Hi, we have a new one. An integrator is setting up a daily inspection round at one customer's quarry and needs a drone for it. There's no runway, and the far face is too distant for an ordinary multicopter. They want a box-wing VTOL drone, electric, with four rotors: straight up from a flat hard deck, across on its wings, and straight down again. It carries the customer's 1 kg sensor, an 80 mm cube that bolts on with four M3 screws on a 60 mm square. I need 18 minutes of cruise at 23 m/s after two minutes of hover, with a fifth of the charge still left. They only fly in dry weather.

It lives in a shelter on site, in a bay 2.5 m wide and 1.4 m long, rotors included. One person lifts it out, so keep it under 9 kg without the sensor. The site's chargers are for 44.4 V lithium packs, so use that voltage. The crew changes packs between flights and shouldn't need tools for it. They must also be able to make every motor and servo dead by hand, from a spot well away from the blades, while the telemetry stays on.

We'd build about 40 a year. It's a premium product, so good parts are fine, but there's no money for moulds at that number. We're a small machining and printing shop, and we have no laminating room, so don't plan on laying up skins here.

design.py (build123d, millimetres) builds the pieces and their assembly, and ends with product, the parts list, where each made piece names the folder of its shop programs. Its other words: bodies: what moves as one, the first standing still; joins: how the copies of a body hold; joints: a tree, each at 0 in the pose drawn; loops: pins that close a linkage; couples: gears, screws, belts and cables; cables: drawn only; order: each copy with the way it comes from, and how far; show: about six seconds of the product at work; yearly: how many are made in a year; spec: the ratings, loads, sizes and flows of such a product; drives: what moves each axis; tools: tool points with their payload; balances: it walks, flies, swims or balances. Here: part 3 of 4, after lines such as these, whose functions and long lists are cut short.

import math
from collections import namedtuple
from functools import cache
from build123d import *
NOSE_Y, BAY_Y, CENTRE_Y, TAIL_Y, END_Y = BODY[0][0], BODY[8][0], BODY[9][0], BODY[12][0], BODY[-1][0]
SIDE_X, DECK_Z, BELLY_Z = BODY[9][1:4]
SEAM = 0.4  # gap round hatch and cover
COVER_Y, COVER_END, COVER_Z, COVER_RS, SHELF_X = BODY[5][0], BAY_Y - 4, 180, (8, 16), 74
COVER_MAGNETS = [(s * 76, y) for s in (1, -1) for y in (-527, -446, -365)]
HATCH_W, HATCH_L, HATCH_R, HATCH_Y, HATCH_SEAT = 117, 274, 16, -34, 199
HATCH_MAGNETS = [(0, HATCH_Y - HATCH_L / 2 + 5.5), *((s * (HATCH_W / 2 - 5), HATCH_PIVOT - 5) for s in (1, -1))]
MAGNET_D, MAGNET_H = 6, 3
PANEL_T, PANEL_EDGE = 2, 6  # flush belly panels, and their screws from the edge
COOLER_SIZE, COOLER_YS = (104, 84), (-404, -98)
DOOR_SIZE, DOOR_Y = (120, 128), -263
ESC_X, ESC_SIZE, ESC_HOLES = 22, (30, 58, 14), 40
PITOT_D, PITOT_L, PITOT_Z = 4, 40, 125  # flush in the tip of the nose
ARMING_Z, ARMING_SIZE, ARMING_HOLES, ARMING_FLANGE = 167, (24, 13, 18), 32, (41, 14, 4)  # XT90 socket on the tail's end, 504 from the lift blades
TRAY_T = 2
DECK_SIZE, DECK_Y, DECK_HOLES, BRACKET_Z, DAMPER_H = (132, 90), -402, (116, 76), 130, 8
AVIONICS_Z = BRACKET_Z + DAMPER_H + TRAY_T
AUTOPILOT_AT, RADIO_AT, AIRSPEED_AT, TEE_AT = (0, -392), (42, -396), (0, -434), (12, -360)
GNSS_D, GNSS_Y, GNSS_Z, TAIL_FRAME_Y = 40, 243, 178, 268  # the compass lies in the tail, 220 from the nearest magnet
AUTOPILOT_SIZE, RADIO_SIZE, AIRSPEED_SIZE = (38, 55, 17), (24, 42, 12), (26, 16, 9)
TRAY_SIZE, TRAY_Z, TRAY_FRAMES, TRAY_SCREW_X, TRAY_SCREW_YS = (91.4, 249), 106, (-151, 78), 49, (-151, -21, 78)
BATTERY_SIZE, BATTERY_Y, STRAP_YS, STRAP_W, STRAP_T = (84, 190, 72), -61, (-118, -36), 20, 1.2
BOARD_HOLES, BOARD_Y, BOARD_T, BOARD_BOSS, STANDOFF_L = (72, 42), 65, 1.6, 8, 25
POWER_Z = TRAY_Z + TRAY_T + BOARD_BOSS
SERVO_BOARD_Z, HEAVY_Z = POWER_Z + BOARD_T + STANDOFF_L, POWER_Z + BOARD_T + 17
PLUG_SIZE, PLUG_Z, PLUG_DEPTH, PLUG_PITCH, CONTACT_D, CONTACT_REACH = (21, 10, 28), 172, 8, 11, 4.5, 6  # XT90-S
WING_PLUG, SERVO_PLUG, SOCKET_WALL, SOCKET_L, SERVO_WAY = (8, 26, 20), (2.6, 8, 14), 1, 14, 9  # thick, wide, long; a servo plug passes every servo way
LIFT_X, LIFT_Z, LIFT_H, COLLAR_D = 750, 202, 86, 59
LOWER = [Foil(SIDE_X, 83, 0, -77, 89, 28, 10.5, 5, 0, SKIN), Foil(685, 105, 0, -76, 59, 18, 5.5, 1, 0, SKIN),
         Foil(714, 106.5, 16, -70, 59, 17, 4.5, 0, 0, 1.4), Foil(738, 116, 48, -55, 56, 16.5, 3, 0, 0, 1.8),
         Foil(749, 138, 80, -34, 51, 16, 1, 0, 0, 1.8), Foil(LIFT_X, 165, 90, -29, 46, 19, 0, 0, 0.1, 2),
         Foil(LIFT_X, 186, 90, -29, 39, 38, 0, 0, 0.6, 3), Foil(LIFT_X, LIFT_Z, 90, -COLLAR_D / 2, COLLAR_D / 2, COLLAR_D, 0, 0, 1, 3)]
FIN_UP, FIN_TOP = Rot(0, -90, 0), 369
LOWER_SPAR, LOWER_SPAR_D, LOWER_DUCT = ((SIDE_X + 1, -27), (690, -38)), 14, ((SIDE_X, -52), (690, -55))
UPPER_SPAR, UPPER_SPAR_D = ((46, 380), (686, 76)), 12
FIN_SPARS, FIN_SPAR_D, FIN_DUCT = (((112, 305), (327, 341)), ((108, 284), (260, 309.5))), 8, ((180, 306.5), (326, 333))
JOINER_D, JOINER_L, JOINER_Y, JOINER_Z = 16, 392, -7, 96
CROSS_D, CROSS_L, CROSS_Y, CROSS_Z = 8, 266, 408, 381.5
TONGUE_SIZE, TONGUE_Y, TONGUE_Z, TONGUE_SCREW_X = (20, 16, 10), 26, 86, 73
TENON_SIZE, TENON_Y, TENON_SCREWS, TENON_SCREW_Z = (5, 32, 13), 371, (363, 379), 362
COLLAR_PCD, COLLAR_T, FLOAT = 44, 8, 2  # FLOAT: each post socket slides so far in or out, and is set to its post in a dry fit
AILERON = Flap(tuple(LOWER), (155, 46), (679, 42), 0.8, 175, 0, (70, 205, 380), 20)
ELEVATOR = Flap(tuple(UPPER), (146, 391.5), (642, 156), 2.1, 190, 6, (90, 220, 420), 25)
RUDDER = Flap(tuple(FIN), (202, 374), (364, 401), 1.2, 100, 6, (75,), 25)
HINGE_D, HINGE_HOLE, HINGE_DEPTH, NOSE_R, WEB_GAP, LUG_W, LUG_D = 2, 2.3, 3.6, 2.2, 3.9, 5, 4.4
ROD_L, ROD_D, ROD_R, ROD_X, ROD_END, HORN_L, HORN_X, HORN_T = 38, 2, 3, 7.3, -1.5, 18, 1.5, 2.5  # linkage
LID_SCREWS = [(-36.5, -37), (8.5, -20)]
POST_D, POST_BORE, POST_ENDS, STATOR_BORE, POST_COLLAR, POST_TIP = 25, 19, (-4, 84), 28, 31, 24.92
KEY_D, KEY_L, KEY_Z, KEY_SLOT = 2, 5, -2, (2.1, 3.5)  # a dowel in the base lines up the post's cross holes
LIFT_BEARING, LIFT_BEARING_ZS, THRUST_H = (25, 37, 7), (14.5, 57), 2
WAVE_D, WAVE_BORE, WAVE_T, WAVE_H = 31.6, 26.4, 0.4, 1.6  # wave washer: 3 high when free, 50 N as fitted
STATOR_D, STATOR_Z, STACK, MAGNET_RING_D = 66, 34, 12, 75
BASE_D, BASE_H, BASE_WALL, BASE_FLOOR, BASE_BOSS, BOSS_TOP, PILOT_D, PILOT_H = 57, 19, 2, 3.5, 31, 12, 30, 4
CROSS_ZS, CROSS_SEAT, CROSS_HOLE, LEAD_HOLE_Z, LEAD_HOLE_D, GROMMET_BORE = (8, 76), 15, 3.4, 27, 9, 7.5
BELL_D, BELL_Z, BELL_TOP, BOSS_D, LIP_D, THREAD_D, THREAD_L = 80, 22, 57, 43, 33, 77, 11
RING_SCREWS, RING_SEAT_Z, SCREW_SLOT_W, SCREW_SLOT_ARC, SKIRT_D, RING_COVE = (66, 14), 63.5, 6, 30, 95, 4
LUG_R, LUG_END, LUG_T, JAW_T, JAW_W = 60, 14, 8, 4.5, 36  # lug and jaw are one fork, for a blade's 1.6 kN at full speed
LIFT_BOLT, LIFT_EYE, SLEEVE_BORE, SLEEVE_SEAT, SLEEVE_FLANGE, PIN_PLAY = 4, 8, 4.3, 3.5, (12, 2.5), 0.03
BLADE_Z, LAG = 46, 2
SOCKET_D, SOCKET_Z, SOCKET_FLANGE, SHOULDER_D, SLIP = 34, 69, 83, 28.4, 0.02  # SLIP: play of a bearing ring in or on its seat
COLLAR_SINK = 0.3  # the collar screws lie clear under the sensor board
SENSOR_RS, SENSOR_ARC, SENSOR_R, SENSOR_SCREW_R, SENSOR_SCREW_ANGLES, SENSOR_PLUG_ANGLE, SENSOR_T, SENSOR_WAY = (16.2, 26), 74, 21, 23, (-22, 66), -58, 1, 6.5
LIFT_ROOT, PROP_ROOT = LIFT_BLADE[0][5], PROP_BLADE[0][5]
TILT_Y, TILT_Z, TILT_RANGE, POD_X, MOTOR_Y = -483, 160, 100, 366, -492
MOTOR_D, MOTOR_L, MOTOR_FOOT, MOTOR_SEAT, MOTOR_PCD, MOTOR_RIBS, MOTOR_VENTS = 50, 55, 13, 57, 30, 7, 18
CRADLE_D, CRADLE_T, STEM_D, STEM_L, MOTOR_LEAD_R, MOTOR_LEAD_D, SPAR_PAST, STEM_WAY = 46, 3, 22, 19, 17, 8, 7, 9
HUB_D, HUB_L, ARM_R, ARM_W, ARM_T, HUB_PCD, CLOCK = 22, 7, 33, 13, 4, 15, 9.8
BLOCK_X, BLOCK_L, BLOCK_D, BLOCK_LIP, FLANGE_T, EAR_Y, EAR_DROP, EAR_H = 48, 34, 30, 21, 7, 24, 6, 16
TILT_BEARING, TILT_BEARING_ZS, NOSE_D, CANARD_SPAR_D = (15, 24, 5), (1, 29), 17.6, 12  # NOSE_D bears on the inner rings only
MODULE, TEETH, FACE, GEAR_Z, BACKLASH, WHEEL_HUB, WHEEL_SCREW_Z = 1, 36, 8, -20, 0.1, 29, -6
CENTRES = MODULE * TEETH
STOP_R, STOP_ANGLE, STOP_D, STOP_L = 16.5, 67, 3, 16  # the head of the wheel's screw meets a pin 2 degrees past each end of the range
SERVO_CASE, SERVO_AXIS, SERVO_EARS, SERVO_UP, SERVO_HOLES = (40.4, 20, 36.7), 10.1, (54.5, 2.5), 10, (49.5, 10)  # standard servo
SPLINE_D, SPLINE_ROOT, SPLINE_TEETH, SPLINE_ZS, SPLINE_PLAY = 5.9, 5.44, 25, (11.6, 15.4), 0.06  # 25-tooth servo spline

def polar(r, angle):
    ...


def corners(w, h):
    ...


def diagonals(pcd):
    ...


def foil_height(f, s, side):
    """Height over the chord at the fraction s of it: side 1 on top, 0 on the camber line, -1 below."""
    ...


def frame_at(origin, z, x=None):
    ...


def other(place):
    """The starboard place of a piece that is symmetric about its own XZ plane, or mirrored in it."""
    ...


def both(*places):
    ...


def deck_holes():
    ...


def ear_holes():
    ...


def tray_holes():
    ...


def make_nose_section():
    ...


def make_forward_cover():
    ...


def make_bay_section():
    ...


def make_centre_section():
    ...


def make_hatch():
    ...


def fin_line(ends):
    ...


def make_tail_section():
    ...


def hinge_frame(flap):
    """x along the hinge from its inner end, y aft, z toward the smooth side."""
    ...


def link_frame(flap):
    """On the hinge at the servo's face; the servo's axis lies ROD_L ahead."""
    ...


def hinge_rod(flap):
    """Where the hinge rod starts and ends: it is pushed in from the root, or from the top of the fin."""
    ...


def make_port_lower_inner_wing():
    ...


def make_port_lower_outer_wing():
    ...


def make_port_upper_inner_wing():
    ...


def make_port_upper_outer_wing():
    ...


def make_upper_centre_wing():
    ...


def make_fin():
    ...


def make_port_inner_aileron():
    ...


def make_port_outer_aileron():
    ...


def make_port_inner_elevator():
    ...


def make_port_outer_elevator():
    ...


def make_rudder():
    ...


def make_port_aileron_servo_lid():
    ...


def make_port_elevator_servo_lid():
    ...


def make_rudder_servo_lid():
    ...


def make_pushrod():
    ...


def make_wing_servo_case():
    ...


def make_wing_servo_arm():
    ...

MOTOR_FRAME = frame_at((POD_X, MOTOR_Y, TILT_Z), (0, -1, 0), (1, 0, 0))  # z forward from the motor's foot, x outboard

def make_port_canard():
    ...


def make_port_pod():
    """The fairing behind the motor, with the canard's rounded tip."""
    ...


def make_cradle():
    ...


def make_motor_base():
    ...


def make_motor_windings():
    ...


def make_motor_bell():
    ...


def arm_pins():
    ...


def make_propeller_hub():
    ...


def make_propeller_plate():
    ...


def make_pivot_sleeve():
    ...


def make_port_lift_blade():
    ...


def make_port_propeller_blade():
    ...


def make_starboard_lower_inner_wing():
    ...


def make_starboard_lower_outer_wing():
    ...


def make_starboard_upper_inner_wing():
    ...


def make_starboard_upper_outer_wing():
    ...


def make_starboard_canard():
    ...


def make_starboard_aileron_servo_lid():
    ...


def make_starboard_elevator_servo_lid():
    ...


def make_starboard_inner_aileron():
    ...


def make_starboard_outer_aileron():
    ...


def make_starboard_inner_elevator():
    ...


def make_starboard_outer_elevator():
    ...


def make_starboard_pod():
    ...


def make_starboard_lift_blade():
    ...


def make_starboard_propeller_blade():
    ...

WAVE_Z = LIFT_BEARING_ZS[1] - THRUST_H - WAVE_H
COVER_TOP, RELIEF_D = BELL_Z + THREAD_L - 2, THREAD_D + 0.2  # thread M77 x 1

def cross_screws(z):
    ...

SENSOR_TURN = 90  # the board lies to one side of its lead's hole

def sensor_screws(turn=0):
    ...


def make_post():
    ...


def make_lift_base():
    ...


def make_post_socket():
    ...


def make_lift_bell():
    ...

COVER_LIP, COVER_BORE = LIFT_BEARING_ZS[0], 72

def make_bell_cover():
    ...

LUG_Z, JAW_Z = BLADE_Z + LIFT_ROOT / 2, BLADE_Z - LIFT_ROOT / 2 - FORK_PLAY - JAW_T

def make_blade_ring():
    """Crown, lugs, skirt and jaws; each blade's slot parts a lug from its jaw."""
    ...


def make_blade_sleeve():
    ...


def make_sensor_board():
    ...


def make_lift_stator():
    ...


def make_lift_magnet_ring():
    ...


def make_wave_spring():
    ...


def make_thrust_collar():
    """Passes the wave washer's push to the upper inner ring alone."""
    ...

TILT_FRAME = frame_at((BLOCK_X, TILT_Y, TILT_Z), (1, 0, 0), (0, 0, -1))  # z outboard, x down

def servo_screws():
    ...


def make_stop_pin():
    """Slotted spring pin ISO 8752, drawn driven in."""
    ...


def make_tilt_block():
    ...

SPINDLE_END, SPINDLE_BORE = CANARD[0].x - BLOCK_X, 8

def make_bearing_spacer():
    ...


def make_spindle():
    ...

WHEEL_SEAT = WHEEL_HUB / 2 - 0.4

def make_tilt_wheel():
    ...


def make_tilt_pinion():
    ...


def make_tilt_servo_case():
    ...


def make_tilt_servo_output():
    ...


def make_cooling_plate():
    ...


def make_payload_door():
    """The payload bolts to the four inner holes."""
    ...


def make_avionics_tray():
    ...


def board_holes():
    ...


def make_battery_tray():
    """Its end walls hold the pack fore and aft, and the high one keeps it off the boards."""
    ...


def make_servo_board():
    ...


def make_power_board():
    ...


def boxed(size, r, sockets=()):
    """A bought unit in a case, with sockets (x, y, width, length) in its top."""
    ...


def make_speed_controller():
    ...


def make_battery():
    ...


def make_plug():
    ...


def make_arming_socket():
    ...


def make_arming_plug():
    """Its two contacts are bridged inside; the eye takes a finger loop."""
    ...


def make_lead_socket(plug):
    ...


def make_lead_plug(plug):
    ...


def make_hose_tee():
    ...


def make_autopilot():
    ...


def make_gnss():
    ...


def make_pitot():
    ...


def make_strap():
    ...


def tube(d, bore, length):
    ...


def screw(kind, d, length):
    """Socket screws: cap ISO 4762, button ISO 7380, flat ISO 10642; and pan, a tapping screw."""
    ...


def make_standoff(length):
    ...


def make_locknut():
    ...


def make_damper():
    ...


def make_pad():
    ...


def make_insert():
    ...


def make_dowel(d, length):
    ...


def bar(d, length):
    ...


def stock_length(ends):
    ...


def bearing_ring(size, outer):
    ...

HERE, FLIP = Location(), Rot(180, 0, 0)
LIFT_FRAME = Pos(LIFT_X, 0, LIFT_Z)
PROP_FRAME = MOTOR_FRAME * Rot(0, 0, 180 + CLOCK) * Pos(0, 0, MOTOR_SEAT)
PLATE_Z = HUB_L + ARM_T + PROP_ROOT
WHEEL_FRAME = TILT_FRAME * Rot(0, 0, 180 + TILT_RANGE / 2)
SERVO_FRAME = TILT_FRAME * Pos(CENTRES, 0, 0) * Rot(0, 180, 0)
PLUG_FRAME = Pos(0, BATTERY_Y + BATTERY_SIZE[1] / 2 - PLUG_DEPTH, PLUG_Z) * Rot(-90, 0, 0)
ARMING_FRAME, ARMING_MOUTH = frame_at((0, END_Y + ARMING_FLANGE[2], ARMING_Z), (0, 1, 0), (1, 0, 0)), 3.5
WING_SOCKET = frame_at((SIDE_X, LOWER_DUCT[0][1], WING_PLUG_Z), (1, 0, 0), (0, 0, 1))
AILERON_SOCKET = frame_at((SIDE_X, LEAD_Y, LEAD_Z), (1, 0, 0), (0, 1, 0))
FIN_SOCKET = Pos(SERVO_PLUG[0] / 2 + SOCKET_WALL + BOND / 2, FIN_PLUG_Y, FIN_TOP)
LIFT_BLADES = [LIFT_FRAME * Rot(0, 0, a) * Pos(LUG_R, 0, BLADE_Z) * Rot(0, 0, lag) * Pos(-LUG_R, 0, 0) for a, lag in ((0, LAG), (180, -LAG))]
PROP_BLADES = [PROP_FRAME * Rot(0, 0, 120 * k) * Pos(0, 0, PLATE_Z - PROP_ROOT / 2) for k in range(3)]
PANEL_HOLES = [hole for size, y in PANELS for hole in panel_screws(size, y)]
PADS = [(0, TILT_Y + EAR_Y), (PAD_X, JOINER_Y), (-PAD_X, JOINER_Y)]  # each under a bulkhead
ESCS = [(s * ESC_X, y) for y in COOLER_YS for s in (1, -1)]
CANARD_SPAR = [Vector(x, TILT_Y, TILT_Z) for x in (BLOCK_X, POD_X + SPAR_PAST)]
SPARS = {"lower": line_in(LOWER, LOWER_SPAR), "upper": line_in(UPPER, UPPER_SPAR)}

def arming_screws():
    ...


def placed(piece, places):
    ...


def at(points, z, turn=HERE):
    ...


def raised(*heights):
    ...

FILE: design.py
def on(frame, places=(HERE,)):
    """Places in a frame on the port side, then the same to starboard."""
    return both(*(frame * place for place in places))


def on_links(*places):
    """Places at each linkage: ailerons, elevators, rudder."""
    return on(link_frame(AILERON), places) + on(link_frame(ELEVATOR), places) + [FIN_UP * link_frame(RUDDER) * place for place in places]


def along(ends):
    """A bar's place, midway between two ends."""
    way = (ends[1] - ends[0]).normalized()
    return frame_at((ends[0] + ends[1]) / 2 - way * stock_length(ends) / 2, way)


def spar(ends, d):
    return tube(d, d - 2, stock_length(ends))


if __name__ == "__main__":
    insert, magnet = make_insert(), bar(MAGNET_D, MAGNET_H)
    lengthwise, downward = frame_at((0, 0, 0), (1, 0, 0), (0, 1, 0)), frame_at((0, 0, 0), (1, 0, 0), (0, 0, -1))
    assembly = Compound(children=[
        HERE * make_centre_section(),  # Centre section-1
        HERE * make_bay_section(),  # Bay section-1
        HERE * make_nose_section(),  # Nose section-1
        HERE * make_tail_section(),  # Tail section-1
        HERE * make_forward_cover(),  # Forward cover-1
        Pos(0, HATCH_Y, HATCH_SEAT) * make_hatch(),  # Hatch-1
        *placed(magnet, at(COVER_MAGNETS, COVER_Z - SEAM - MAGNET_H) + at(HATCH_MAGNETS, HATCH_SEAT - MAGNET_H)),  # Body magnet
        *placed(magnet, at(COVER_MAGNETS, COVER_Z - SEAM) + at(HATCH_MAGNETS, HATCH_SEAT)),  # Lid magnet
        *placed(make_pad(), at(PADS, BELLY_Z)),  # Landing pad
        *placed(make_cooling_plate(), [Pos(0, y, BELLY_Z) for y in COOLER_YS]),  # Cooling plate
        Pos(0, DOOR_Y, BELLY_Z) * make_payload_door(),  # Payload door-1
        *placed(insert, at(PANEL_HOLES, BELLY_Z + PANEL_T, FLIP)),  # Panel insert
        *placed(screw("button", 3, 6), at(PANEL_HOLES, BELLY_Z, FLIP)),  # Panel screw

        FIN_UP * make_fin(),  # Fin-1
        FIN_UP * make_rudder(),  # Rudder-1
        along(fin_line(FIN_SPARS[0])) * spar(fin_line(FIN_SPARS[0]), FIN_SPAR_D),  # Main fin spar-1
        along(fin_line(FIN_SPARS[1])) * spar(fin_line(FIN_SPARS[1]), FIN_SPAR_D),  # Front fin spar-1
        HERE * make_port_lower_inner_wing(),  # Port lower inner wing-1
        HERE * make_starboard_lower_inner_wing(),  # Starboard lower inner wing-1
        HERE * make_port_lower_outer_wing(),  # Port lower outer wing-1
        HERE * make_starboard_lower_outer_wing(),  # Starboard lower outer wing-1
        *placed(spar(SPARS["lower"], LOWER_SPAR_D), on(along(SPARS["lower"]))),  # Lower spar
        Pos(-JOINER_L / 2, JOINER_Y, JOINER_Z) * lengthwise * tube(JOINER_D, JOINER_D - 3, JOINER_L),  # Joiner-1
        *placed(insert, on(Pos(TONGUE_SCREW_X, TONGUE_Y, TONGUE_Z) * FLIP)),  # Tongue insert
        *placed(screw("cap", 3, 8), on(Pos(TONGUE_SCREW_X, TONGUE_Y, TONGUE_Z - 4) * FLIP)),  # Tongue screw
        HERE * make_upper_centre_wing(),  # Upper centre wing-1
        HERE * make_port_upper_inner_wing(),  # Port upper inner wing-1
        HERE * make_starboard_upper_inner_wing(),  # Starboard upper inner wing-1
        HERE * make_port_upper_outer_wing(),  # Port upper outer wing-1
        HERE * make_starboard_upper_outer_wing(),  # Starboard upper outer wing-1
        *placed(spar(SPARS["upper"], UPPER_SPAR_D), on(along(SPARS["upper"]))),  # Upper spar
        Pos(-CROSS_L / 2, CROSS_Y, CROSS_Z) * lengthwise * bar(CROSS_D, CROSS_L),  # Cross spar-1
        *placed(insert, at([(TENON_SIZE[0] / 2, y) for y in TENON_SCREWS], TENON_SCREW_Z, lengthwise)),  # Tenon insert
        *placed(screw("cap", 3, 8), at([(6, y) for y in TENON_SCREWS], TENON_SCREW_Z, lengthwise)),  # Tenon screw
        *placed(make_lead_socket(WING_PLUG), both(WING_SOCKET)),  # Wing socket
        *placed(make_lead_plug(WING_PLUG), both(WING_SOCKET)),  # Wing plug
        *placed(make_lead_socket(SERVO_PLUG), both(AILERON_SOCKET) + both(FIN_SOCKET)),  # Servo socket
        *placed(make_lead_plug(SERVO_PLUG), both(AILERON_SOCKET) + both(FIN_SOCKET)),  # Servo plug

        HERE * make_port_inner_aileron(),  # Port inner aileron-1
        HERE * make_starboard_inner_aileron(),  # Starboard inner aileron-1
        HERE * make_port_outer_aileron(),  # Port outer aileron-1
        HERE * make_starboard_outer_aileron(),  # Starboard outer aileron-1
        HERE * make_port_inner_elevator(),  # Port inner elevator-1
        HERE * make_starboard_inner_elevator(),  # Starboard inner elevator-1
        HERE * make_port_outer_elevator(),  # Port outer elevator-1
        HERE * make_starboard_outer_elevator(),  # Starboard outer elevator-1
        *placed(bar(HINGE_D, stock_length(hinge_rod(AILERON))), on(along(hinge_rod(AILERON)))),  # Aileron hinge rod
        *placed(bar(HINGE_D, stock_length(hinge_rod(ELEVATOR))), on(along(hinge_rod(ELEVATOR)))),  # Elevator hinge rod
        FIN_UP * along(hinge_rod(RUDDER)) * bar(HINGE_D, stock_length(hinge_rod(RUDDER))),  # Rudder hinge rod-1
        HERE * make_port_aileron_servo_lid(),  # Port aileron servo lid-1
        HERE * make_starboard_aileron_servo_lid(),  # Starboard aileron servo lid-1
        HERE * make_port_elevator_servo_lid(),  # Port elevator servo lid-1
        HERE * make_starboard_elevator_servo_lid(),  # Starboard elevator servo lid-1
        FIN_UP * make_rudder_servo_lid(),  # Rudder servo lid-1
        *placed(screw("pan", 2.2, 6.5), on_links(*at(LID_SCREWS, -6.5, FLIP))),  # Lid screw
        *placed(make_wing_servo_case(), on_links(Pos(0, -ROD_L, 0) * lengthwise)),  # Wing servo
        *placed(make_wing_servo_arm(), on_links(Pos(0, -ROD_L, 0) * downward)),  # Servo arm
        *placed(make_pushrod(), on_links(Pos(0, -ROD_L / 2, -HORN_L) * lengthwise)),  # Pushrod
        *placed(tube(5, ROD_D - 0.1, 1), on_links(*at([(HORN_X - 1.2, -ROD_L), (HORN_X - 1.2, 0)], -HORN_L, lengthwise))),  # Rod retainer

        *placed(make_post(), on(LIFT_FRAME)),  # Post

        *placed(tube(LEAD_HOLE_D - 0.05, GROMMET_BORE, 4.5), on(LIFT_FRAME * Pos(POST_BORE / 2 - 1, 0, LEAD_HOLE_Z) * lengthwise)),  # Lead grommet
        *placed(make_lift_base(), on(LIFT_FRAME)),  # Lift base
        *placed(make_dowel(KEY_D, KEY_L), on(LIFT_FRAME * Pos(0.1 - PILOT_D / 2, 0, KEY_Z) * lengthwise)),  # Post key
        *placed(make_post_socket(), on(LIFT_FRAME)),  # Post socket
        *placed(insert, on(LIFT_FRAME, at(diagonals(COLLAR_PCD), 0) + at(diagonals(COLLAR_PCD), LIFT_H, FLIP))),  # Collar insert
        *placed(screw("flat", 3, 8), on(LIFT_FRAME, at(diagonals(COLLAR_PCD), BASE_FLOOR - COLLAR_SINK))),  # Collar screw
        *placed(screw("button", 3, 8), on(LIFT_FRAME, at(diagonals(COLLAR_PCD), SOCKET_FLANGE, FLIP))),  # Socket screw
        *placed(screw("cap", 3, 6), on(LIFT_FRAME, cross_screws(CROSS_ZS[0]) + cross_screws(CROSS_ZS[1]))),  # Cross screw
        *placed(make_sensor_board(), [base * Pos(0, 0, BASE_FLOOR) * Rot(0, 0, SENSOR_TURN) for base in both(LIFT_FRAME)]),  # Sensor board
        *placed(screw("cap", 2, 4), [base * place for base in both(LIFT_FRAME) for place in at(sensor_screws(SENSOR_TURN), BASE_FLOOR + SENSOR_T)]),  # Sensor screw
        *placed(make_lift_stator(), on(LIFT_FRAME)),  # Lift stator
        *placed(make_lift_magnet_ring(), on(LIFT_FRAME)),  # Lift magnet ring
        *placed(bearing_ring(LIFT_BEARING, False), on(LIFT_FRAME, raised(*LIFT_BEARING_ZS))),  # Lift bearing inner ring
        *placed(bearing_ring(LIFT_BEARING, True), on(LIFT_FRAME, raised(*LIFT_BEARING_ZS))),  # Lift bearing outer ring
        *placed(make_wave_spring(), on(LIFT_FRAME, raised(WAVE_Z))),  # Wave spring
        *placed(make_thrust_collar(), on(LIFT_FRAME, raised(WAVE_Z + WAVE_H))),  # Thrust collar
        *placed(make_lift_bell(), on(LIFT_FRAME)),  # Lift bell
        *placed(make_bell_cover(), on(LIFT_FRAME)),  # Bell cover
        *placed(tube(48, BOSS_D + 0.1, 3), on(LIFT_FRAME, raised(COVER_LIP - 1.5))),  # Parking magnet
        *placed(make_blade_ring(), on(LIFT_FRAME)),  # Blade ring
        *placed(screw("cap", 3, 12), on(LIFT_FRAME, at(corners(*RING_SCREWS), RING_SEAT_Z))),  # Ring screw
        *placed(make_blade_sleeve(), on(LIFT_FRAME, at([(LUG_R, 0), (-LUG_R, 0)], JAW_Z))),  # Blade sleeve
        *placed(screw("flat", LIFT_BOLT, 25), on(LIFT_FRAME, at([(LUG_R, 0), (-LUG_R, 0)], JAW_Z - SLEEVE_FLANGE[1], FLIP))),  # Lift blade bolt
        *placed(make_port_lift_blade(), LIFT_BLADES),  # Port lift blade
        *placed(make_starboard_lift_blade(), map(other, LIFT_BLADES)),  # Starboard lift blade

        *placed(make_tilt_block(), on(TILT_FRAME)),  # Tilt block
        *placed(insert, at(ear_holes(), TILT_Z - EAR_DROP)),  # Block insert
        *placed(screw("cap", 3, 20), at(ear_holes(), TILT_Z - EAR_DROP + EAR_H)),  # Block screw
        *placed(make_stop_pin(), on(TILT_FRAME, [Rot(0, 0, 180 + s * STOP_ANGLE) * Pos(STOP_R, 0, FLANGE_T) * Rot(0, 0, 90 - 90 * s) for s in (1, -1)])),  # Stop pin
        *placed(bearing_ring(TILT_BEARING, False), on(TILT_FRAME, raised(*TILT_BEARING_ZS))),  # Tilt bearing inner ring
        *placed(bearing_ring(TILT_BEARING, True), on(TILT_FRAME, raised(*TILT_BEARING_ZS))),  # Tilt bearing outer ring
        *placed(make_bearing_spacer(), on(TILT_FRAME, raised(TILT_BEARING_ZS[0] + TILT_BEARING[2]))),  # Bearing spacer
        *placed(make_spindle(), on(WHEEL_FRAME)),  # Spindle
        *placed(tube(SPINDLE_BORE - 0.05, 6.5, 10), on(WHEEL_FRAME, raised(GEAR_Z))),  # Spindle grommet
        *placed(make_tilt_wheel(), on(WHEEL_FRAME)),  # Tilt wheel
        *placed(screw("cap", 3, 10), on(WHEEL_FRAME * Pos(WHEEL_SEAT, 0, WHEEL_SCREW_Z) * lengthwise)),  # Wheel screw
        *placed(make_tilt_servo_case(), on(SERVO_FRAME)),  # Tilt servo
        *placed(make_tilt_servo_output(), on(SERVO_FRAME * Rot(0, 0, 180 - 180 / TEETH))),  # Tilt servo output
        *placed(screw("cap", 3, 8), on(TILT_FRAME, at(servo_screws(), -SERVO_EARS[1], FLIP))),  # Servo screw
        *placed(make_tilt_pinion(), on(TILT_FRAME * Pos(CENTRES, 0, GEAR_Z) * Rot(0, 0, 180 / TEETH))),  # Tilt pinion
        *placed(screw("button", 3, 8), on(TILT_FRAME * Pos(CENTRES, 0, GEAR_Z) * FLIP)),  # Pinion screw
        *placed(spar(CANARD_SPAR, CANARD_SPAR_D), on(along(CANARD_SPAR))),  # Canard spar
        HERE * make_port_canard(),  # Port canard-1
        HERE * make_starboard_canard(),  # Starboard canard-1
        MOTOR_FRAME * make_port_pod(),  # Port pod-1
        other(MOTOR_FRAME) * make_starboard_pod(),  # Starboard pod-1
        *placed(make_cradle(), on(MOTOR_FRAME)),  # Cradle
        *placed(tube(MOTOR_LEAD_D - 0.05, 6.5, CRADLE_T), on(MOTOR_FRAME * Pos(MOTOR_LEAD_R, 0, -CRADLE_T))),  # Cradle grommet
        *placed(screw("cap", 3, 8), on(MOTOR_FRAME, at(diagonals(MOTOR_PCD), -CRADLE_T, FLIP))),  # Motor screw
        *placed(make_motor_base(), on(MOTOR_FRAME)),  # Motor base
        *placed(make_motor_windings(), on(MOTOR_FRAME)),  # Motor windings
        *placed(make_motor_bell(), on(PROP_FRAME, raised(-MOTOR_SEAT))),  # Motor bell
        *placed(make_propeller_hub(), on(PROP_FRAME)),  # Propeller hub
        *placed(make_propeller_plate(), on(PROP_FRAME, raised(PLATE_Z))),  # Propeller plate
        *placed(screw("flat", 3, 30), on(PROP_FRAME, at(diagonals(HUB_PCD), PLATE_Z + ARM_T))),  # Hub screw
        *placed(make_pivot_sleeve(), on(PROP_FRAME, at(arm_pins(), PLATE_Z - PROP_ROOT / 2))),  # Pivot sleeve
        *placed(screw("flat", 3, 22), on(PROP_FRAME, at(arm_pins(), PLATE_Z + ARM_T))),  # Blade pivot
        *placed(make_locknut(), on(PROP_FRAME, at(arm_pins(), HUB_L, FLIP))),  # Pivot nut
        *placed(make_port_propeller_blade(), PROP_BLADES),  # Port propeller blade
        *placed(make_starboard_propeller_blade(), map(other, PROP_BLADES)),  # Starboard propeller blade

        *placed(make_speed_controller(), at(ESCS, BELLY_Z + PANEL_T)),  # Speed controller
        *placed(screw("button", 3, 6), at([(x, y + e * ESC_HOLES / 2) for x, y in ESCS for e in (-1, 1)], BELLY_Z, FLIP)),  # Controller screw
        *placed(insert, at(deck_holes(), BRACKET_Z)),  # Damper insert
        *placed(make_damper(), at(deck_holes(), BRACKET_Z)),  # Damper
        Pos(0, DECK_Y, BRACKET_Z + DAMPER_H) * make_avionics_tray(),  # Avionics tray-1
        *placed(screw("button", 3, 6), at(deck_holes(), AVIONICS_Z)),  # Damper screw
        Pos(*AUTOPILOT_AT, AVIONICS_Z) * make_autopilot(),  # Autopilot-1
        Pos(0, GNSS_Y, GNSS_Z) * make_gnss(),  # Positioning unit-1
        Pos(*RADIO_AT, AVIONICS_Z) * boxed(RADIO_SIZE, 2, [(0, 17, 10, 4)]),  # Radio-1
        Pos(*AIRSPEED_AT, AVIONICS_Z) * boxed(AIRSPEED_SIZE, 1.5, [(0, 3, 8, 4)]),  # Airspeed sensor-1
        Pos(*TEE_AT, AVIONICS_Z) * make_hose_tee(),  # Hose tee-1
        Pos(0, NOSE_Y, PITOT_Z) * Rot(-90, 0, 0) * make_pitot(),  # Pitot tube-1
        ARMING_FRAME * make_arming_socket(),  # Arming socket-1
        *placed(insert, [place * Pos(0, 0, -ARMING_FLANGE[2]) for place in arming_screws()]),  # Arming insert
        *placed(screw("button", 3, 8), arming_screws()),  # Arming screw
        ARMING_FRAME * Pos(0, 0, ARMING_MOUTH - PLUG_DEPTH) * make_arming_plug(),  # Arming plug-1
        *placed(insert, at(tray_holes(), TRAY_Z)),  # Tray insert
        Pos(0, 0, TRAY_Z) * make_battery_tray(),  # Battery tray-1
        *placed(screw("button", 3, 6), at(tray_holes(), TRAY_Z + TRAY_T)),  # Tray screw
        *placed(insert, at(board_holes(), POWER_Z)),  # Board insert
        Pos(0, BOARD_Y, POWER_Z) * make_power_board(),  # Power board-1
        *placed(make_standoff(STANDOFF_L), at(board_holes(), POWER_Z + BOARD_T)),  # Long standoff
        Pos(0, BOARD_Y, SERVO_BOARD_Z) * make_servo_board(),  # Servo board-1
        *placed(screw("button", 3, 6), at(board_holes(), SERVO_BOARD_Z + BOARD_T)),  # Board screw
        Pos(0, BATTERY_Y, TRAY_Z + TRAY_T) * make_battery(),  # Battery-1
        *placed(make_strap(), [Pos(0, y, TRAY_Z + (TRAY_T + BATTERY_SIZE[2]) / 2) for y in STRAP_YS]),  # Battery strap
        PLUG_FRAME * make_plug(),  # Main plug-1
        *placed(bar(CONTACT_D, PLUG_SIZE[2] + CONTACT_REACH), [PLUG_FRAME * Pos(s * PLUG_PITCH / 2, 0, -CONTACT_REACH) for s in (1, -1)]),  # Plug contact
    ])


# ======================================================================== Product

SIDES = list(enumerate((("Port", 1), ("Starboard", -1))))
GREY, NAVY, BLUE, CARBON = "#c9ccd2 paint", "#1d3050 paint", "#0b3560 anodised aluminium", "#2a2b2e plastic"
TOP, BELOW, AFT, AHEAD = (0, 0, 1), (0, 0, -1), (0, 1, 0), (0, -1, 0)


def xyz(v, s=1):
    """A point or a direction of the port side, on the side s."""
    v = Vector(v)
    return [round(s * v.X, 5), round(v.Y, 5), round(v.Z, 5)]


def nth(name, k=0, count=1):
    """The k-th set of so many copies."""
    return [f"{name}-{k * count + i + 1}" for i in range(count)]


def each(k, *names):
    return [f"{name}-{k + 1}" for name in names]


def made(material, finish, *names, **words):
    return {name: {"folder": name.lower().replace(" ", "_"), "material": material, "finish": finish, **words} for name in names}


def bought(what, *names, **words):
    return {name: {"bought": what, **words} for name in names}


def handed(*names):
    return [f"{side} {name}" for name in names for _, (side, _) in SIDES]


def thread(male, start, end, d=3, pitch=0.5):
    return {"male": male, "d": d, "pitch": pitch, "from": xyz(start), "to": xyz(end)}


def tapped(points, z0, z1, d=3, pitch=0.5):
    return [thread(False, (x, y, z0), (x, y, z1), d, pitch) for x, y in points]


def carbon_tube(name, d, bore, length):
    grams = round(1.55e-3 * math.pi / 4 * (d * d - bore * bore) * length, 1)
    what = f"tube {d} x {bore}" if bore else f"rod {d}"
    return bought(f"carbon fibre {what}, {length} long", name, material="carbon fibre", finish=CARBON, grams=grams)


LIFT_MOTOR = f"frameless outrunner motor, stator {STATOR_D} x {STACK}, 100 rpm/V, 44 V 32 A, 1.6 N m rated, 3 N m peak"
FRONT_MOTOR = f"brushless outrunner motor {MOTOR_D} x {MOTOR_L}, 220 rpm/V, 44 V 21 A, 0.6 N m rated, 0.9 N m peak"
MAIN_PLUG = "anti-spark plug XT90-S, 90 A, 120 A peak"
TILT_SERVO = "hobby servo standard 65 g, digital, 270 deg, 7.4 V 3.5 A, 3.2 N m"
FLAP_SERVO = "thin wing servo 30 x 10, digital, metal gears, 7.4 V 1.5 A, 1.05 N m, with arm"

PIECES = {
    **made("PA12", GREY, "Nose section", "Bay section", "Centre section", "Tail section", "Forward cover", "Hatch", "Fin", "Upper centre wing", "Rudder servo lid",
           *handed("lower inner wing", "lower outer wing", "upper inner wing", "upper outer wing", "inner aileron", "outer aileron", "inner elevator", "outer elevator",
                   "aileron servo lid", "elevator servo lid", "canard", "pod")),
    **made("PA12", NAVY, "Rudder"),
    **made("phenolic laminate", "#454547 paint", *handed("lift blade")),
    **made("phenolic laminate", "#2e2e30 paint", *handed("propeller blade")),
    **made("phenolic laminate", GREY, "Payload door"),
    **made("phenolic laminate", "#4a3424 plastic", "Avionics tray"),
    **made("PA12", "white plastic", "Battery tray"),
    **made("aluminium 5052-H32", "aluminium", "Cooling plate"),
    **made("aluminium 6061-T6", "#0b1a2c anodised aluminium", "Lift base", "Post socket"),
    **made("aluminium 6061-T6", BLUE, "Blade ring"),
    **made("aluminium 6061-T6", BLUE, "Lift bell", threads=[thread(False, (0, 0, BELL_Z), (0, 0, COVER_TOP), THREAD_D, 1)]),
    **made("aluminium 6061-T6", BLUE, "Bell cover", threads=[thread(True, (0, 0, BELL_Z + 2), (0, 0, COVER_TOP - 0.6), THREAD_D, 1)]),
    **made("aluminium 7075-T6", "#9a9590 aluminium", "Propeller hub", "Propeller plate"),
    **made("aluminium 6061-T6", "aluminium", "Cradle", "Tilt block", "Bearing spacer"),
    **made("aluminium 6061-T6", "#55524c anodised aluminium", "Tilt wheel", "Tilt pinion"),
    **made("titanium grade 2", "titanium", "Post", "Thrust collar", "Spindle", "Blade sleeve", "Pivot sleeve"),
    **made("stainless steel 304", "stainless steel", "Pushrod"),
    **made("FR4", "green", "Power board", "Servo board", "Sensor board"),
    **carbon_tube("Lower spar", LOWER_SPAR_D, LOWER_SPAR_D - 2, stock_length(SPARS["lower"])),
    **carbon_tube("Upper spar", UPPER_SPAR_D, UPPER_SPAR_D - 2, stock_length(SPARS["upper"])),
    **carbon_tube("Canard spar", CANARD_SPAR_D, CANARD_SPAR_D - 2, stock_length(CANARD_SPAR)),
    **carbon_tube("Main fin spar", FIN_SPAR_D, FIN_SPAR_D - 2, stock_length(fin_line(FIN_SPARS[0]))),
    **carbon_tube("Front fin spar", FIN_SPAR_D, FIN_SPAR_D - 2, stock_length(fin_line(FIN_SPARS[1]))),
    **carbon_tube("Joiner", JOINER_D, JOINER_D - 3, JOINER_L),
    **carbon_tube("Cross spar", CROSS_D, 0, CROSS_L),
    **carbon_tube("Aileron hinge rod", HINGE_D, 0, stock_length(hinge_rod(AILERON))),
    **carbon_tube("Elevator hinge rod", HINGE_D, 0, stock_length(hinge_rod(ELEVATOR))),
    **carbon_tube("Rudder hinge rod", HINGE_D, 0, stock_length(hinge_rod(RUDDER))),
    **bought(LIFT_MOTOR, "Lift stator", material="copper", finish="copper", grams=190),
    **bought(LIFT_MOTOR, "Lift magnet ring", material="steel", finish="steel", grams=85),
    **bought(FRONT_MOTOR, "Motor base", material="aluminium", finish=BLUE, grams=55, threads=tapped(diagonals(MOTOR_PCD), 0, 6)),
    **bought(FRONT_MOTOR, "Motor windings", material="copper", finish="copper", grams=115),
    **bought(FRONT_MOTOR, "Motor bell", material="aluminium", finish="#0d4472 anodised aluminium", grams=85, threads=tapped(diagonals(HUB_PCD), MOTOR_SEAT, MOTOR_SEAT - 9)),
    **bought(TILT_SERVO, "Tilt servo", material="plastic", finish="black plastic", grams=63.8),
    **bought(TILT_SERVO, "Tilt servo output", material="steel", finish="steel", grams=1.2, threads=tapped([(0, 0)], SPLINE_ZS[1], SPLINE_ZS[1] - 4.8)),
    **bought(FLAP_SERVO, "Wing servo", material="aluminium", finish="black anodised aluminium", grams=26),
    **bought(FLAP_SERVO, "Servo arm", material="aluminium", finish="black anodised aluminium", grams=2),
    **bought("field-oriented speed controller, 12S 50 V, 40 A, 60 A peak, sine-cosine input, position hold, XT60 lead and bullet sockets", "Speed controller",
             material="aluminium", finish="black anodised aluminium", grams=56, threads=tapped([(0, ESC_HOLES / 2), (0, -ESC_HOLES / 2)], 0, 5.5)),
    **bought("lithium battery pack 12S 44.4 V 10 Ah, 100 A peak, high-density cells, with protection board, fuse, thermistor and XT90 socket", "Battery", material="plastic", finish="#27313d plastic", grams=1900),
    **bought(MAIN_PLUG, "Main plug", material="nylon", finish="yellow plastic", grams=4),
    **bought(MAIN_PLUG, "Plug contact", material="brass", finish="brass", grams=3),
    **bought("flight controller module 5 V 0.5 A, two inertial units, barometer, 12 outputs", "Autopilot", material="plastic", finish="#d9701e plastic", grams=48),
    **bought("satellite positioning module with compass, 5 V 0.1 A", "Positioning unit", material="plastic", finish="black plastic", grams=24),
    **bought("telemetry and control radio module, 5 V 0.4 A, two built-in antennas", "Radio", material="plastic", finish="black plastic", grams=18),
    **bought("differential pressure airspeed sensor, 5 V 0.01 A", "Airspeed sensor", material="plastic", finish="black plastic", grams=5),
    **bought(f"pitot tube {PITOT_D} x {PITOT_L}", "Pitot tube", material="aluminium", finish="aluminium", grams=1),
    **bought("barbed hose tee 3 mm", "Hose tee", material="nylon", finish="white plastic", grams=0.3),
    **bought("panel socket XT90E, 90 A, 120 A peak", "Arming socket", material="nylon", finish="yellow plastic", grams=10),
    **bought("anti-spark loop plug XT90-S with bridged contacts, 90 A, 120 A peak", "Arming plug", material="nylon", finish="red plastic", grams=11),
    **bought("wing connector socket, three contacts of 40 A and four for signals", "Wing socket", material="nylon", finish="black plastic", grams=5),
    **bought("wing connector plug, three contacts of 40 A and four for signals", "Wing plug", material="nylon", finish="black plastic", grams=5),
    **bought("three-pole servo socket, 2.54 pitch, 3 A", "Servo socket", material="nylon", finish="black plastic", grams=0.7),
    **bought("three-pole servo plug, 2.54 pitch, 3 A", "Servo plug", material="nylon", finish="black plastic", grams=0.4),
    **bought("ring magnet 48 x 43 x 3, neodymium, magnetised across", "Parking magnet", material="neodymium", finish="nickel", grams=8),  # sintered to size by its supplier
    **bought("MAGNET 6x3", "Body magnet", "Lid magnet"),
    **bought("BEARING 6805", "Lift bearing inner ring", "Lift bearing outer ring"),
    **bought("BEARING 6802", "Tilt bearing inner ring", "Tilt bearing outer ring"),
    **bought("wave spring washer for bearing 6201, 31.6 x 26.4 x 0.4, 50 N", "Wave spring", material="spring steel", finish="steel", grams=0.74, flexible=True),
    **bought("nylon tube 9 x 7.5, cut 4.5 long", "Lead grommet", material="nylon", finish="white plastic", grams=0.1),
    **bought("nylon tube 8 x 6.5, cut 10 long", "Spindle grommet", material="nylon", finish="white plastic", grams=0.2),
    **bought("nylon tube 8 x 6.5, cut 3 long", "Cradle grommet", material="nylon", finish="white plastic", grams=0.06),
    **bought("FOOT 16x6", "Landing pad"),
    **bought("rubber vibration damper 8 x 8 M3, stud 5 mm and tapped hole", "Damper", material="rubber", finish="black rubber", grams=1.5,
             threads=[thread(True, (0, 0, 0), (0, 0, -5)), *tapped([(0, 0)], DAMPER_H, DAMPER_H - 4.8)]),
    **bought("hook-and-loop battery strap 20 x 400", "Battery strap", material="webbing", finish="black fabric", grams=7, flexible=True),
    **bought("push-on retainer for 2 mm rod", "Rod retainer", material="spring steel", finish="blackened steel", grams=0.1),
    **bought(f"male-female hexagon standoff M3 x {STANDOFF_L} + 6, 5.5 across flats, aluminium", "Long standoff", material="aluminium", finish="aluminium", grams=1.8,
             threads=[thread(True, (0, 0, -0.75), (0, 0, -6)), *tapped([(0, 0)], STANDOFF_L, STANDOFF_L - 6)]),
    **bought("INSERT M3x4", "Panel insert", "Tongue insert", "Tenon insert", "Collar insert", "Block insert", "Damper insert", "Tray insert", "Board insert", "Arming insert"),
    **bought("ISO2338 2x5", "Post key"),
    **bought("slotted spring pin ISO 8752 3 x 16, heavy duty, 6.32 kN", "Stop pin", material="spring steel", finish="blackened steel", grams=0.53, flexible=True),
    **bought("ISO10511 M3", "Pivot nut"),
    **bought("TAPPING 2.2x6.5", "Lid screw"),
    **bought("ISO7380 M3x6", "Panel screw", "Controller screw", "Damper screw", "Tray screw", "Board screw"),
    **bought("ISO7380 M3x8", "Pinion screw", "Socket screw", "Arming screw"),
    **bought("ISO10642 M3x8", "Collar screw"),
    **bought("ISO10642 M3x22", "Blade pivot", finish="blackened steel"),  # its tip runs out past the nylon ring of the locknut
    **bought("ISO10642 M3x30", "Hub screw", finish="zinc steel"),
    **bought("ISO4762 M2x4", "Sensor screw"),
    **bought("ISO4762 M3x6", "Cross screw", finish="blackened steel"),
    **bought("ISO4762 M3x8", "Tongue screw", "Tenon screw", "Servo screw", "Motor screw"),
    **bought("ISO4762 M3x10", "Wheel screw"),
    **bought("ISO4762 M3x12", "Ring screw", finish="blackened steel"),
    **bought("ISO4762 M3x20", "Block screw"),
    **bought("ISO10642 M4x25", "Lift blade bolt", finish="blackened steel"),
}

# Screws that go into metal take thread locker, which is not listed as a join
BODIES, JOINS, JOINTS, LOOPS, COUPLES, DRIVES = {"airframe": []}, [], [], [], [], []


def join(how, host, *copies):
    JOINS.extend([copy, host, how] for copy in copies)


def hinge(name, parent, copies, point, axis, **words):
    BODIES[name] = copies
    JOINTS.append({"name": name, "type": "hinge", "on": parent, "moves": name, "at": point, "axis": axis, **words})


def drive(joint, by, rated, peak, speed):
    DRIVES.append({"joint": joint, "by": by, "rated": rated, "peak": peak, "speed": speed})


def put(copies, way=None, travel=30, **words):
    return {"put": [copies] if isinstance(copies, str) else copies, **({"from": xyz(Vector(way).normalized()), "travel": travel} if way else {}), **words}


def group(name, *steps):
    return {"group": name, "steps": list(steps)}


def control(k, name, wing, flap, halves, rod_copy, s, turn=HERE):
    """The k-th control surface: its parallelogram, its drive, and the steps that fit them."""
    link, low = Plane(turn * link_frame(flap)), name.lower()
    point, axis, below = lambda y, z: xyz(link.from_local_coords((HORN_X, y, z)), s), xyz(link.x_dir, s), xyz(-link.z_dir, s)
    throw, servo = [-flap.throw, flap.throw], each(k, "Wing servo", "Servo arm")
    hinge(f"{low} servo", "airframe", servo[1:], point(-ROD_L, 0), axis, range=throw)
    hinge(f"{low} rod", f"{low} servo", nth("Pushrod", k) + nth("Rod retainer", k, 2), point(-ROD_L, -HORN_L), axis)
    hinge(low, "airframe", halves, point(0, 0), axis)
    LOOPS.append({"between": [f"{low} rod", low], "at": point(0, -HORN_L), "axis": axis})
    drive(f"{low} servo", servo, 0.35, 1.05, 400)
    join("press", f"Pushrod-{k + 1}", *nth("Rod retainer", k, 2))  # their spring teeth bite into the wire
    join("glue", wing, servo[0])  # double-sided tape takes up the pocket's play
    join("glue", *halves)
    start, end = ((turn * Pos(p)).position for p in hinge_rod(flap))
    return [put(servo, below, 40), put(f"{name} servo lid-1", below, 40), put(nth("Lid screw", k, 2), below),
            group(low, put(halves[0]), *(put(half, axis) for half in halves[1:])),
            put(f"@{low}", path=[xyz(Plane(turn * hinge_frame(flap)).y_dir * 4.3, s), [0, 80, 0]]), put(rod_copy, xyz(start - end, s), stock_length((start, end)) + 20),
            put(nth("Pushrod", k), path=[xyz(link.x_dir * 8, s), xyz(link.z_dir * -30, s)]),
            put(nth("Rod retainer", k, 2), path=[xyz(link.x_dir * -4, s), xyz(link.z_dir * -30, s)])]


def lower_wing(k, side, s):
    inner, outer, tube_, way = f"{side} lower inner wing-1", f"{side} lower outer wing-1", f"Lower spar-{k + 1}", xyz(SPARS["lower"][1] - SPARS["lower"][0], s)
    join("glue", inner, outer, tube_, f"Aileron hinge rod-{k + 1}")
    join("glue", outer, tube_)
    join("press", inner, f"Tongue insert-{k + 1}")
    join("press", outer, *nth("Collar insert", 2 * k, 4))
    base, key, sockets, plugs = f"Lift base-{k + 1}", f"Post key-{k + 1}", each(k, "Wing socket", "Servo socket"), each(k, "Wing plug", "Servo plug")
    join("press", base, key)
    join("glue", "Centre section-1", *sockets)
    return [put(sockets, (s, 0, 0)), put(plugs, (s, 0, 0)), group(f"{side} lift base", put(base), put(key, (-s, 0, 0))),
            group(f"{side} lower wing", put(inner), put(tube_, way, 400), put(outer, way, 320), put(nth("Tongue insert", k), BELOW), put(nth("Collar insert", 2 * k, 4), TOP),
                  *control(k, f"{side} aileron", inner, AILERON, each(0, f"{side} inner aileron", f"{side} outer aileron"), f"Aileron hinge rod-{k + 1}", s),
                  put(f"@{side} lift base", TOP), put(nth("Collar screw", k, 4), TOP, 40), put(nth("Sensor board", k), TOP), put(nth("Sensor screw", k, 2), TOP)),
            put(f"@{side} lower wing", (s, 0, 0), 140), put(nth("Tongue screw", k), BELOW, 40)]


def upper_wing(k, side, s):
    inner, outer, tube_, way = f"{side} upper inner wing-1", f"{side} upper outer wing-1", f"Upper spar-{k + 1}", xyz(SPARS["upper"][1] - SPARS["upper"][0], s)
    join("glue", inner, outer, tube_, f"Elevator hinge rod-{k + 1}", "Upper centre wing-1")
    join("glue", tube_, outer, "Upper centre wing-1")
    join("press", outer, *nth("Collar insert", 2 * k + 1, 4))
    return [group(f"{side} upper wing", put(inner), put(tube_, way, 480), put(outer, way, 320), put(nth("Collar insert", 2 * k + 1, 4), BELOW),
                  *control(2 + k, f"{side} elevator", inner, ELEVATOR, each(0, f"{side} inner elevator", f"{side} outer elevator"), f"Elevator hinge rod-{k + 1}", s),
                  put(nth("Post socket", k), BELOW), put(nth("Socket screw", k, 4), BELOW, 40)),
            put(f"@{side} upper wing", way, 140)]


def lift_unit(k, side, s):
    post, stator, magnets, bell, cover, wave, collar, marker, ring, grommet = each(
        k, "Post", "Lift stator", "Lift magnet ring", "Lift bell", "Bell cover", "Wave spring", "Thrust collar", "Parking magnet", "Blade ring", "Lead grommet")
    inner, outer, blades = nth("Lift bearing inner ring", k, 2), nth("Lift bearing outer ring", k, 2), nth(f"{side} lift blade", 0, 2)
    screws, sleeves, bolts, name = nth("Ring screw", k, 4), nth("Blade sleeve", k, 2), nth("Lift blade bolt", k, 2), f"{side.lower()} lift rotor"
    hinge(name, "airframe", [bell, magnets, cover, marker, ring, *outer, *blades, *screws, *sleeves, *bolts], xyz((LIFT_X, 0, LIFT_Z + BLADE_Z), s), [0, 0, s])
    drive(name, [stator, magnets], 1.6, 3, 3200 * 6)
    join("glue", post, stator)
    join("glue", bell, magnets)
    join("glue", cover, marker, bell)  # the cover's thread is locked with anaerobic adhesive
    join("glue", post, grommet)
    join("glue", cover, outer[0])  # retaining compound: a light press would let go when the aluminium warms
    join("glue", bell, outer[1])
    return [group(f"{side} bell", put(bell), put([inner[1], outer[1]], BELOW, 60), put(magnets, BELOW, 40)),
            group(f"{side} bell cover", put(cover), put([inner[0], outer[0]], TOP), put(marker, BELOW)),
            group(f"{side} lift unit", put(post), put(grommet, (s, 0, 0)), put(stator, BELOW, 70), put(wave, TOP, 40), put(collar, TOP, 40),
                  put(f"@{side} bell", TOP, 80), put(f"@{side} bell cover", BELOW, 50), put(ring, TOP, 50), put(screws, TOP, 40),
                  put(blades[0], (s, 0, 0)), put(blades[1], (-s, 0, 0)), put(sleeves, BELOW, 50), put(bolts, BELOW, 50)),
            put(f"@{side} lift unit", TOP, 40), *cross_steps(2 * k)]


def cross_steps(k):
    return [put(copy, way, 60) for copy, way in zip(nth("Cross screw", k, 2), (AFT, AHEAD))]


def tilt_drive(k, side, s):
    name, out, inward = f"{side.lower()} tilt", (s, 0, 0), (-s, 0, 0)
    mount, spacer, spindle, grommet, wheel, stop, case, output, pinion, pinion_screw = each(
        k, "Tilt block", "Bearing spacer", "Spindle", "Spindle grommet", "Tilt wheel", "Wheel screw", "Tilt servo", "Tilt servo output", "Tilt pinion", "Pinion screw")
    tube_, cradle, liner, base, windings, bell, hub, plate = each(k, "Canard spar", "Cradle", "Cradle grommet", "Motor base", "Motor windings", "Motor bell", "Propeller hub", "Propeller plate")
    inner, outer, pins = (nth(part, k, 2) for part in ("Tilt bearing inner ring", "Tilt bearing outer ring", "Stop pin"))
    canard, pod, motor_screws = f"{side} canard-1", f"{side} pod-1", nth("Motor screw", k, 4)
    blades, hub_screws = nth(f"{side} propeller blade", 0, 3), nth("Hub screw", k, 4)
    sleeves, pivots, nuts = (nth(part, k, 3) for part in ("Pivot sleeve", "Blade pivot", "Pivot nut"))
    hinge(name, "airframe", [canard, tube_, spindle, grommet, wheel, stop, *inner, pod, cradle, liner, *motor_screws, base, windings],
          xyz((BLOCK_X + BLOCK_L / 2, TILT_Y, TILT_Z), s), [-1, 0, 0], range=[0, TILT_RANGE])
    hinge(f"{name} pinion", "airframe", [pinion, output, pinion_screw], xyz((BLOCK_X + GEAR_Z, TILT_Y, TILT_Z - CENTRES), s), [-1, 0, 0])
    hinge(f"{side.lower()} propeller", name, [bell, hub, plate, *blades, *hub_screws, *sleeves, *pivots, *nuts], xyz((POD_X, MOTOR_Y - MOTOR_L / 2, TILT_Z), s), [0, -s, 0])
    COUPLES.append({"follows": f"{name} pinion", "drive": name, "ratio": -1, "between": [pinion, wheel]})
    drive(name, [case, output], 1.1, 3.2, 180)
    drive(f"{side.lower()} propeller", [base, bell], 0.6, 0.9, 7500 * 6)
    join("glue", tube_, spindle, canard, cradle)
    join("glue", cradle, pod, liner)
    join("press", mount, *pins)
    join("glue", spindle, grommet)
    return [group(f"{side} tilt block", put(mount), put([inner[0], outer[0]], out, 50), put(spacer, out, 50), put([inner[1], outer[1]], out), put(pins, inward),
                  put([case, output], inward, 50), put(nth("Servo screw", k, 4), inward, 40), put(pinion, inward), put(pinion_screw, inward)),
            put(f"@{side} tilt block", path=[xyz((-10, 0, 0), s), [0, 0, 140]]), put(nth("Block screw", k, 2), TOP, 70),
            group(f"{side} pod", put([base, windings, bell]), put(cradle, AFT), put(liner, AFT), put(motor_screws, AFT, 60), put(pod, AFT, 70)),
            group(f"{side} canard", put(tube_), put(spindle, inward, 60), put(grommet, inward), put(canard, out, 300), put(f"@{side} pod", out, 60)),
            put(f"@{side} canard", out, 80), put(wheel, path=[xyz((-23, 0, 0), s), [0, 0, 80]]), put(stop, Plane(WHEEL_FRAME).x_dir, 70),
            group(f"{side} propeller", put(hub), put(sleeves, AHEAD), put(blades, AHEAD), put(plate, AHEAD), put(pivots, AHEAD), put(nuts, AFT)),
            put(f"@{side} propeller", AHEAD), put(hub_screws, AHEAD, 40)]


def for_both(steps):
    return [step for k, (side, s) in SIDES for step in steps(k, side, s)]


join("glue", "Bay section-1", "Nose section-1", "Centre section-1")
join("glue", "Tail section-1", "Centre section-1", "Fin-1", "Main fin spar-1", "Front fin spar-1")
join("glue", "Fin-1", "Main fin spar-1", "Front fin spar-1", "Rudder hinge rod-1", *nth("Servo socket", 1, 2))
join("glue", "Upper centre wing-1", "Cross spar-1")
LID_MAGNETS, BODY_MAGNETS, FRONT = *(nth(f"{name} magnet", 0, len(COVER_MAGNETS + HATCH_MAGNETS)) for name in ("Lid", "Body")), len(COVER_MAGNETS)
join("glue", "Nose section-1", *BODY_MAGNETS[:FRONT], "Landing pad-1", "Pitot tube-1")
join("glue", "Centre section-1", *BODY_MAGNETS[FRONT:], "Landing pad-2", "Landing pad-3")
join("glue", "Forward cover-1", *LID_MAGNETS[:FRONT])
join("glue", "Hatch-1", *LID_MAGNETS[FRONT:])
JOINS.extend([a, b, "magnet"] for a, b in zip(LID_MAGNETS, BODY_MAGNETS))  # 9 N a pair
AVIONICS = each(0, "Autopilot", "Radio", "Airspeed sensor", "Hose tee")
join("glue", "Avionics tray-1", *AVIONICS)  # foam tape
join("glue", "Tail section-1", "Positioning unit-1")  # foam tape
# Here and in the wings, the knurled inserts are set with heat, not pressed
join("press", "Nose section-1", *nth("Panel insert", 0, 4), *nth("Block insert", 0, 4), *nth("Damper insert", 0, 4))
join("press", "Centre section-1", *nth("Panel insert", 1, 4), *nth("Tray insert", 0, 6))
join("press", "Bay section-1", *nth("Panel insert", 2, 4))
join("press", "Tail section-1", *nth("Arming insert", 0, 2))
join("press", "Upper centre wing-1", *nth("Tenon insert", 0, 2))
join("press", "Battery tray-1", *nth("Board insert", 0, 4))
# Plugs hold by their sprung contacts, and are pulled by hand
join("press", "Battery-1", *nth("Plug contact", 0, 2))
JOINS.extend([f"{kind} plug-{k + 1}", f"{kind} socket-{k + 1}", "press"] for kind, count in (("Arming", 1), ("Wing", 2), ("Servo", 4)) for k in range(count))
join("tie", "Battery-1", *nth("Battery strap", 0, 2))  # hook and loop

FIN_WAY = fin_line(FIN_SPARS[0])[1] - fin_line(FIN_SPARS[0])[0]

ORDER = [
    put("Centre section-1"), put("Bay section-1", AHEAD), put("Nose section-1", AHEAD), put("Tail section-1", AFT),
    put(nth("Panel insert", 0, 12), BELOW), put(nth("Tray insert", 0, 6) + nth("Block insert", 0, 4) + nth("Damper insert", 0, 4), TOP, 120),
    put(BODY_MAGNETS, TOP, 40), put("Pitot tube-1", AHEAD, 50), put("Positioning unit-1", path=[[0, -60, 0], [0, 0, -20], [0, -150, 0], [0, 0, 60]]),
    put(["Main fin spar-1", "Front fin spar-1"], FIN_WAY, 120),
    group("fin", put("Fin-1"), *control(4, "Rudder", "Fin-1", RUDDER, ["Rudder-1"], "Rudder hinge rod-1", 1, FIN_UP), *(put(copy, TOP) for copy in nth("Servo socket", 1, 2))),
    put("@fin", FIN_WAY, 200), put(nth("Servo plug", 1, 2), TOP),
    put("Joiner-1", (1, 0, 0), 300), *for_both(lower_wing), *for_both(lift_unit),
    group("upper wing", put("Upper centre wing-1"), put("Cross spar-1", (1, 0, 0), 290), put(nth("Tenon insert", 0, 2), (1, 0, 0)), *for_both(upper_wing)),
    put("@upper wing", TOP, 120), put(nth("Tenon screw", 0, 2), (1, 0, 0)), *cross_steps(1), *cross_steps(3),
    *for_both(tilt_drive),
    *(step for k in (0, 1) for step in (
        group(f"controllers {k + 1}", put(nth("Cooling plate", k)), put(nth("Speed controller", k, 2), TOP), put(nth("Controller screw", k, 4), BELOW)),
        put(f"@controllers {k + 1}", BELOW))),
    put("Payload door-1", BELOW), put(nth("Panel screw", 0, 12), BELOW), put(nth("Landing pad", 0, 3), BELOW),
    put(nth("Damper", 0, 4), TOP, 90), group("avionics", put("Avionics tray-1"), put(AVIONICS, TOP)), put("@avionics", TOP, 80), put(nth("Damper screw", 0, 4), TOP, 80),
    group("battery tray", put("Battery tray-1"), put(nth("Board insert", 0, 4), TOP)), put("@battery tray", TOP, 120), put(nth("Tray screw", 0, 6), TOP, 120),
    put(nth("Arming insert", 0, 2), AFT), put("Arming socket-1", AFT), put(nth("Arming screw", 0, 2), AFT),
    put("Power board-1", TOP, 120), put(nth("Long standoff", 0, 4), TOP, 100), put("Servo board-1", path=[[0, 0, 12], [0, -28, 0], [0, 0, 70]]), put(nth("Board screw", 0, 4), TOP, 80),
    put("Battery-1", TOP, 120), put(nth("Battery strap", 0, 2), in_place="tied"),
    put(["Main plug-1", *nth("Plug contact", 0, 2)], path=[[0, 18, 0], [0, 0, 60]]),
    group("cover", put("Forward cover-1"), put(LID_MAGNETS[:FRONT], BELOW)), put("@cover", TOP, 40),
    group("hatch", put("Hatch-1"), put(LID_MAGNETS[FRONT:], BELOW)), put("@hatch", TOP), put("Arming plug-1", AFT)]


def cable(d, colour, *corners_, s=1, body=lambda p: "airframe"):
    """A lead by its corners, each rounded to a little over three diameters."""
    points = [Vector(p) for p in corners_]
    ways = [(b - a).normalized() for a, b in zip(points, points[1:])]
    through = [(points[0], ways[0])]
    for p, u, v in zip(points[1:], ways, ways[1:]):
        back = max(3.2 * d * math.tan(math.radians(u.get_angle(v)) / 2), 2)
        through += [(p - u * back, u), (p + v * back, v)]
    return {"d": d, "finish": f"{colour} rubber", "through": [[body(p), xyz(p, s), xyz(way, s)] for p, way in through + [(points[-1], ways[-1])]]}


def phases(d, *corners_, **words):
    """A motor's three leads, side by side round one line of corners."""
    points, leads = [Vector(p) for p in corners_], []
    ways = [(b - a).normalized() for a, b in zip(points, points[1:])]
    for k, colour in enumerate(("blue", "yellow", "black")):
        aside = Plane((0, 0, 0), z_dir=ways[0]).from_local_coords(polar(d / math.sqrt(3), 120 * k))
        path = [points[0] + aside]
        for p, u, v in zip(points[1:], ways, ways[1:]):
            mitre = aside - u * (aside.dot(u + v) / u.dot(u + v))
            path, aside = path + [p + mitre], mitre - v * mitre.dot(v)
        leads.append(cable(d, colour, *path, points[-1] + aside, **words))
    return leads


def rise(spot, z, height):
    """A lead's first two corners: on its pad or socket, and above it."""
    return [(spot[0], BOARD_Y + spot[1], z + BOARD_T + h) for h in (0, height)]


def socket(spot, height):
    return rise(spot, SERVO_BOARD_Z, height)


def in_neck(k, y):
    f = LOWER[k]
    height, (cos, sin) = foil_height(f, (y - f.lead) / (f.trail - f.lead), 0), polar(1, f.bank)
    return f.x - height * sin, y, f.z + height * cos


def behind(place, depth, aside=0):
    """A point on a socket's axis, so far behind its mouth."""
    return (place * Pos(0, aside, -depth)).position
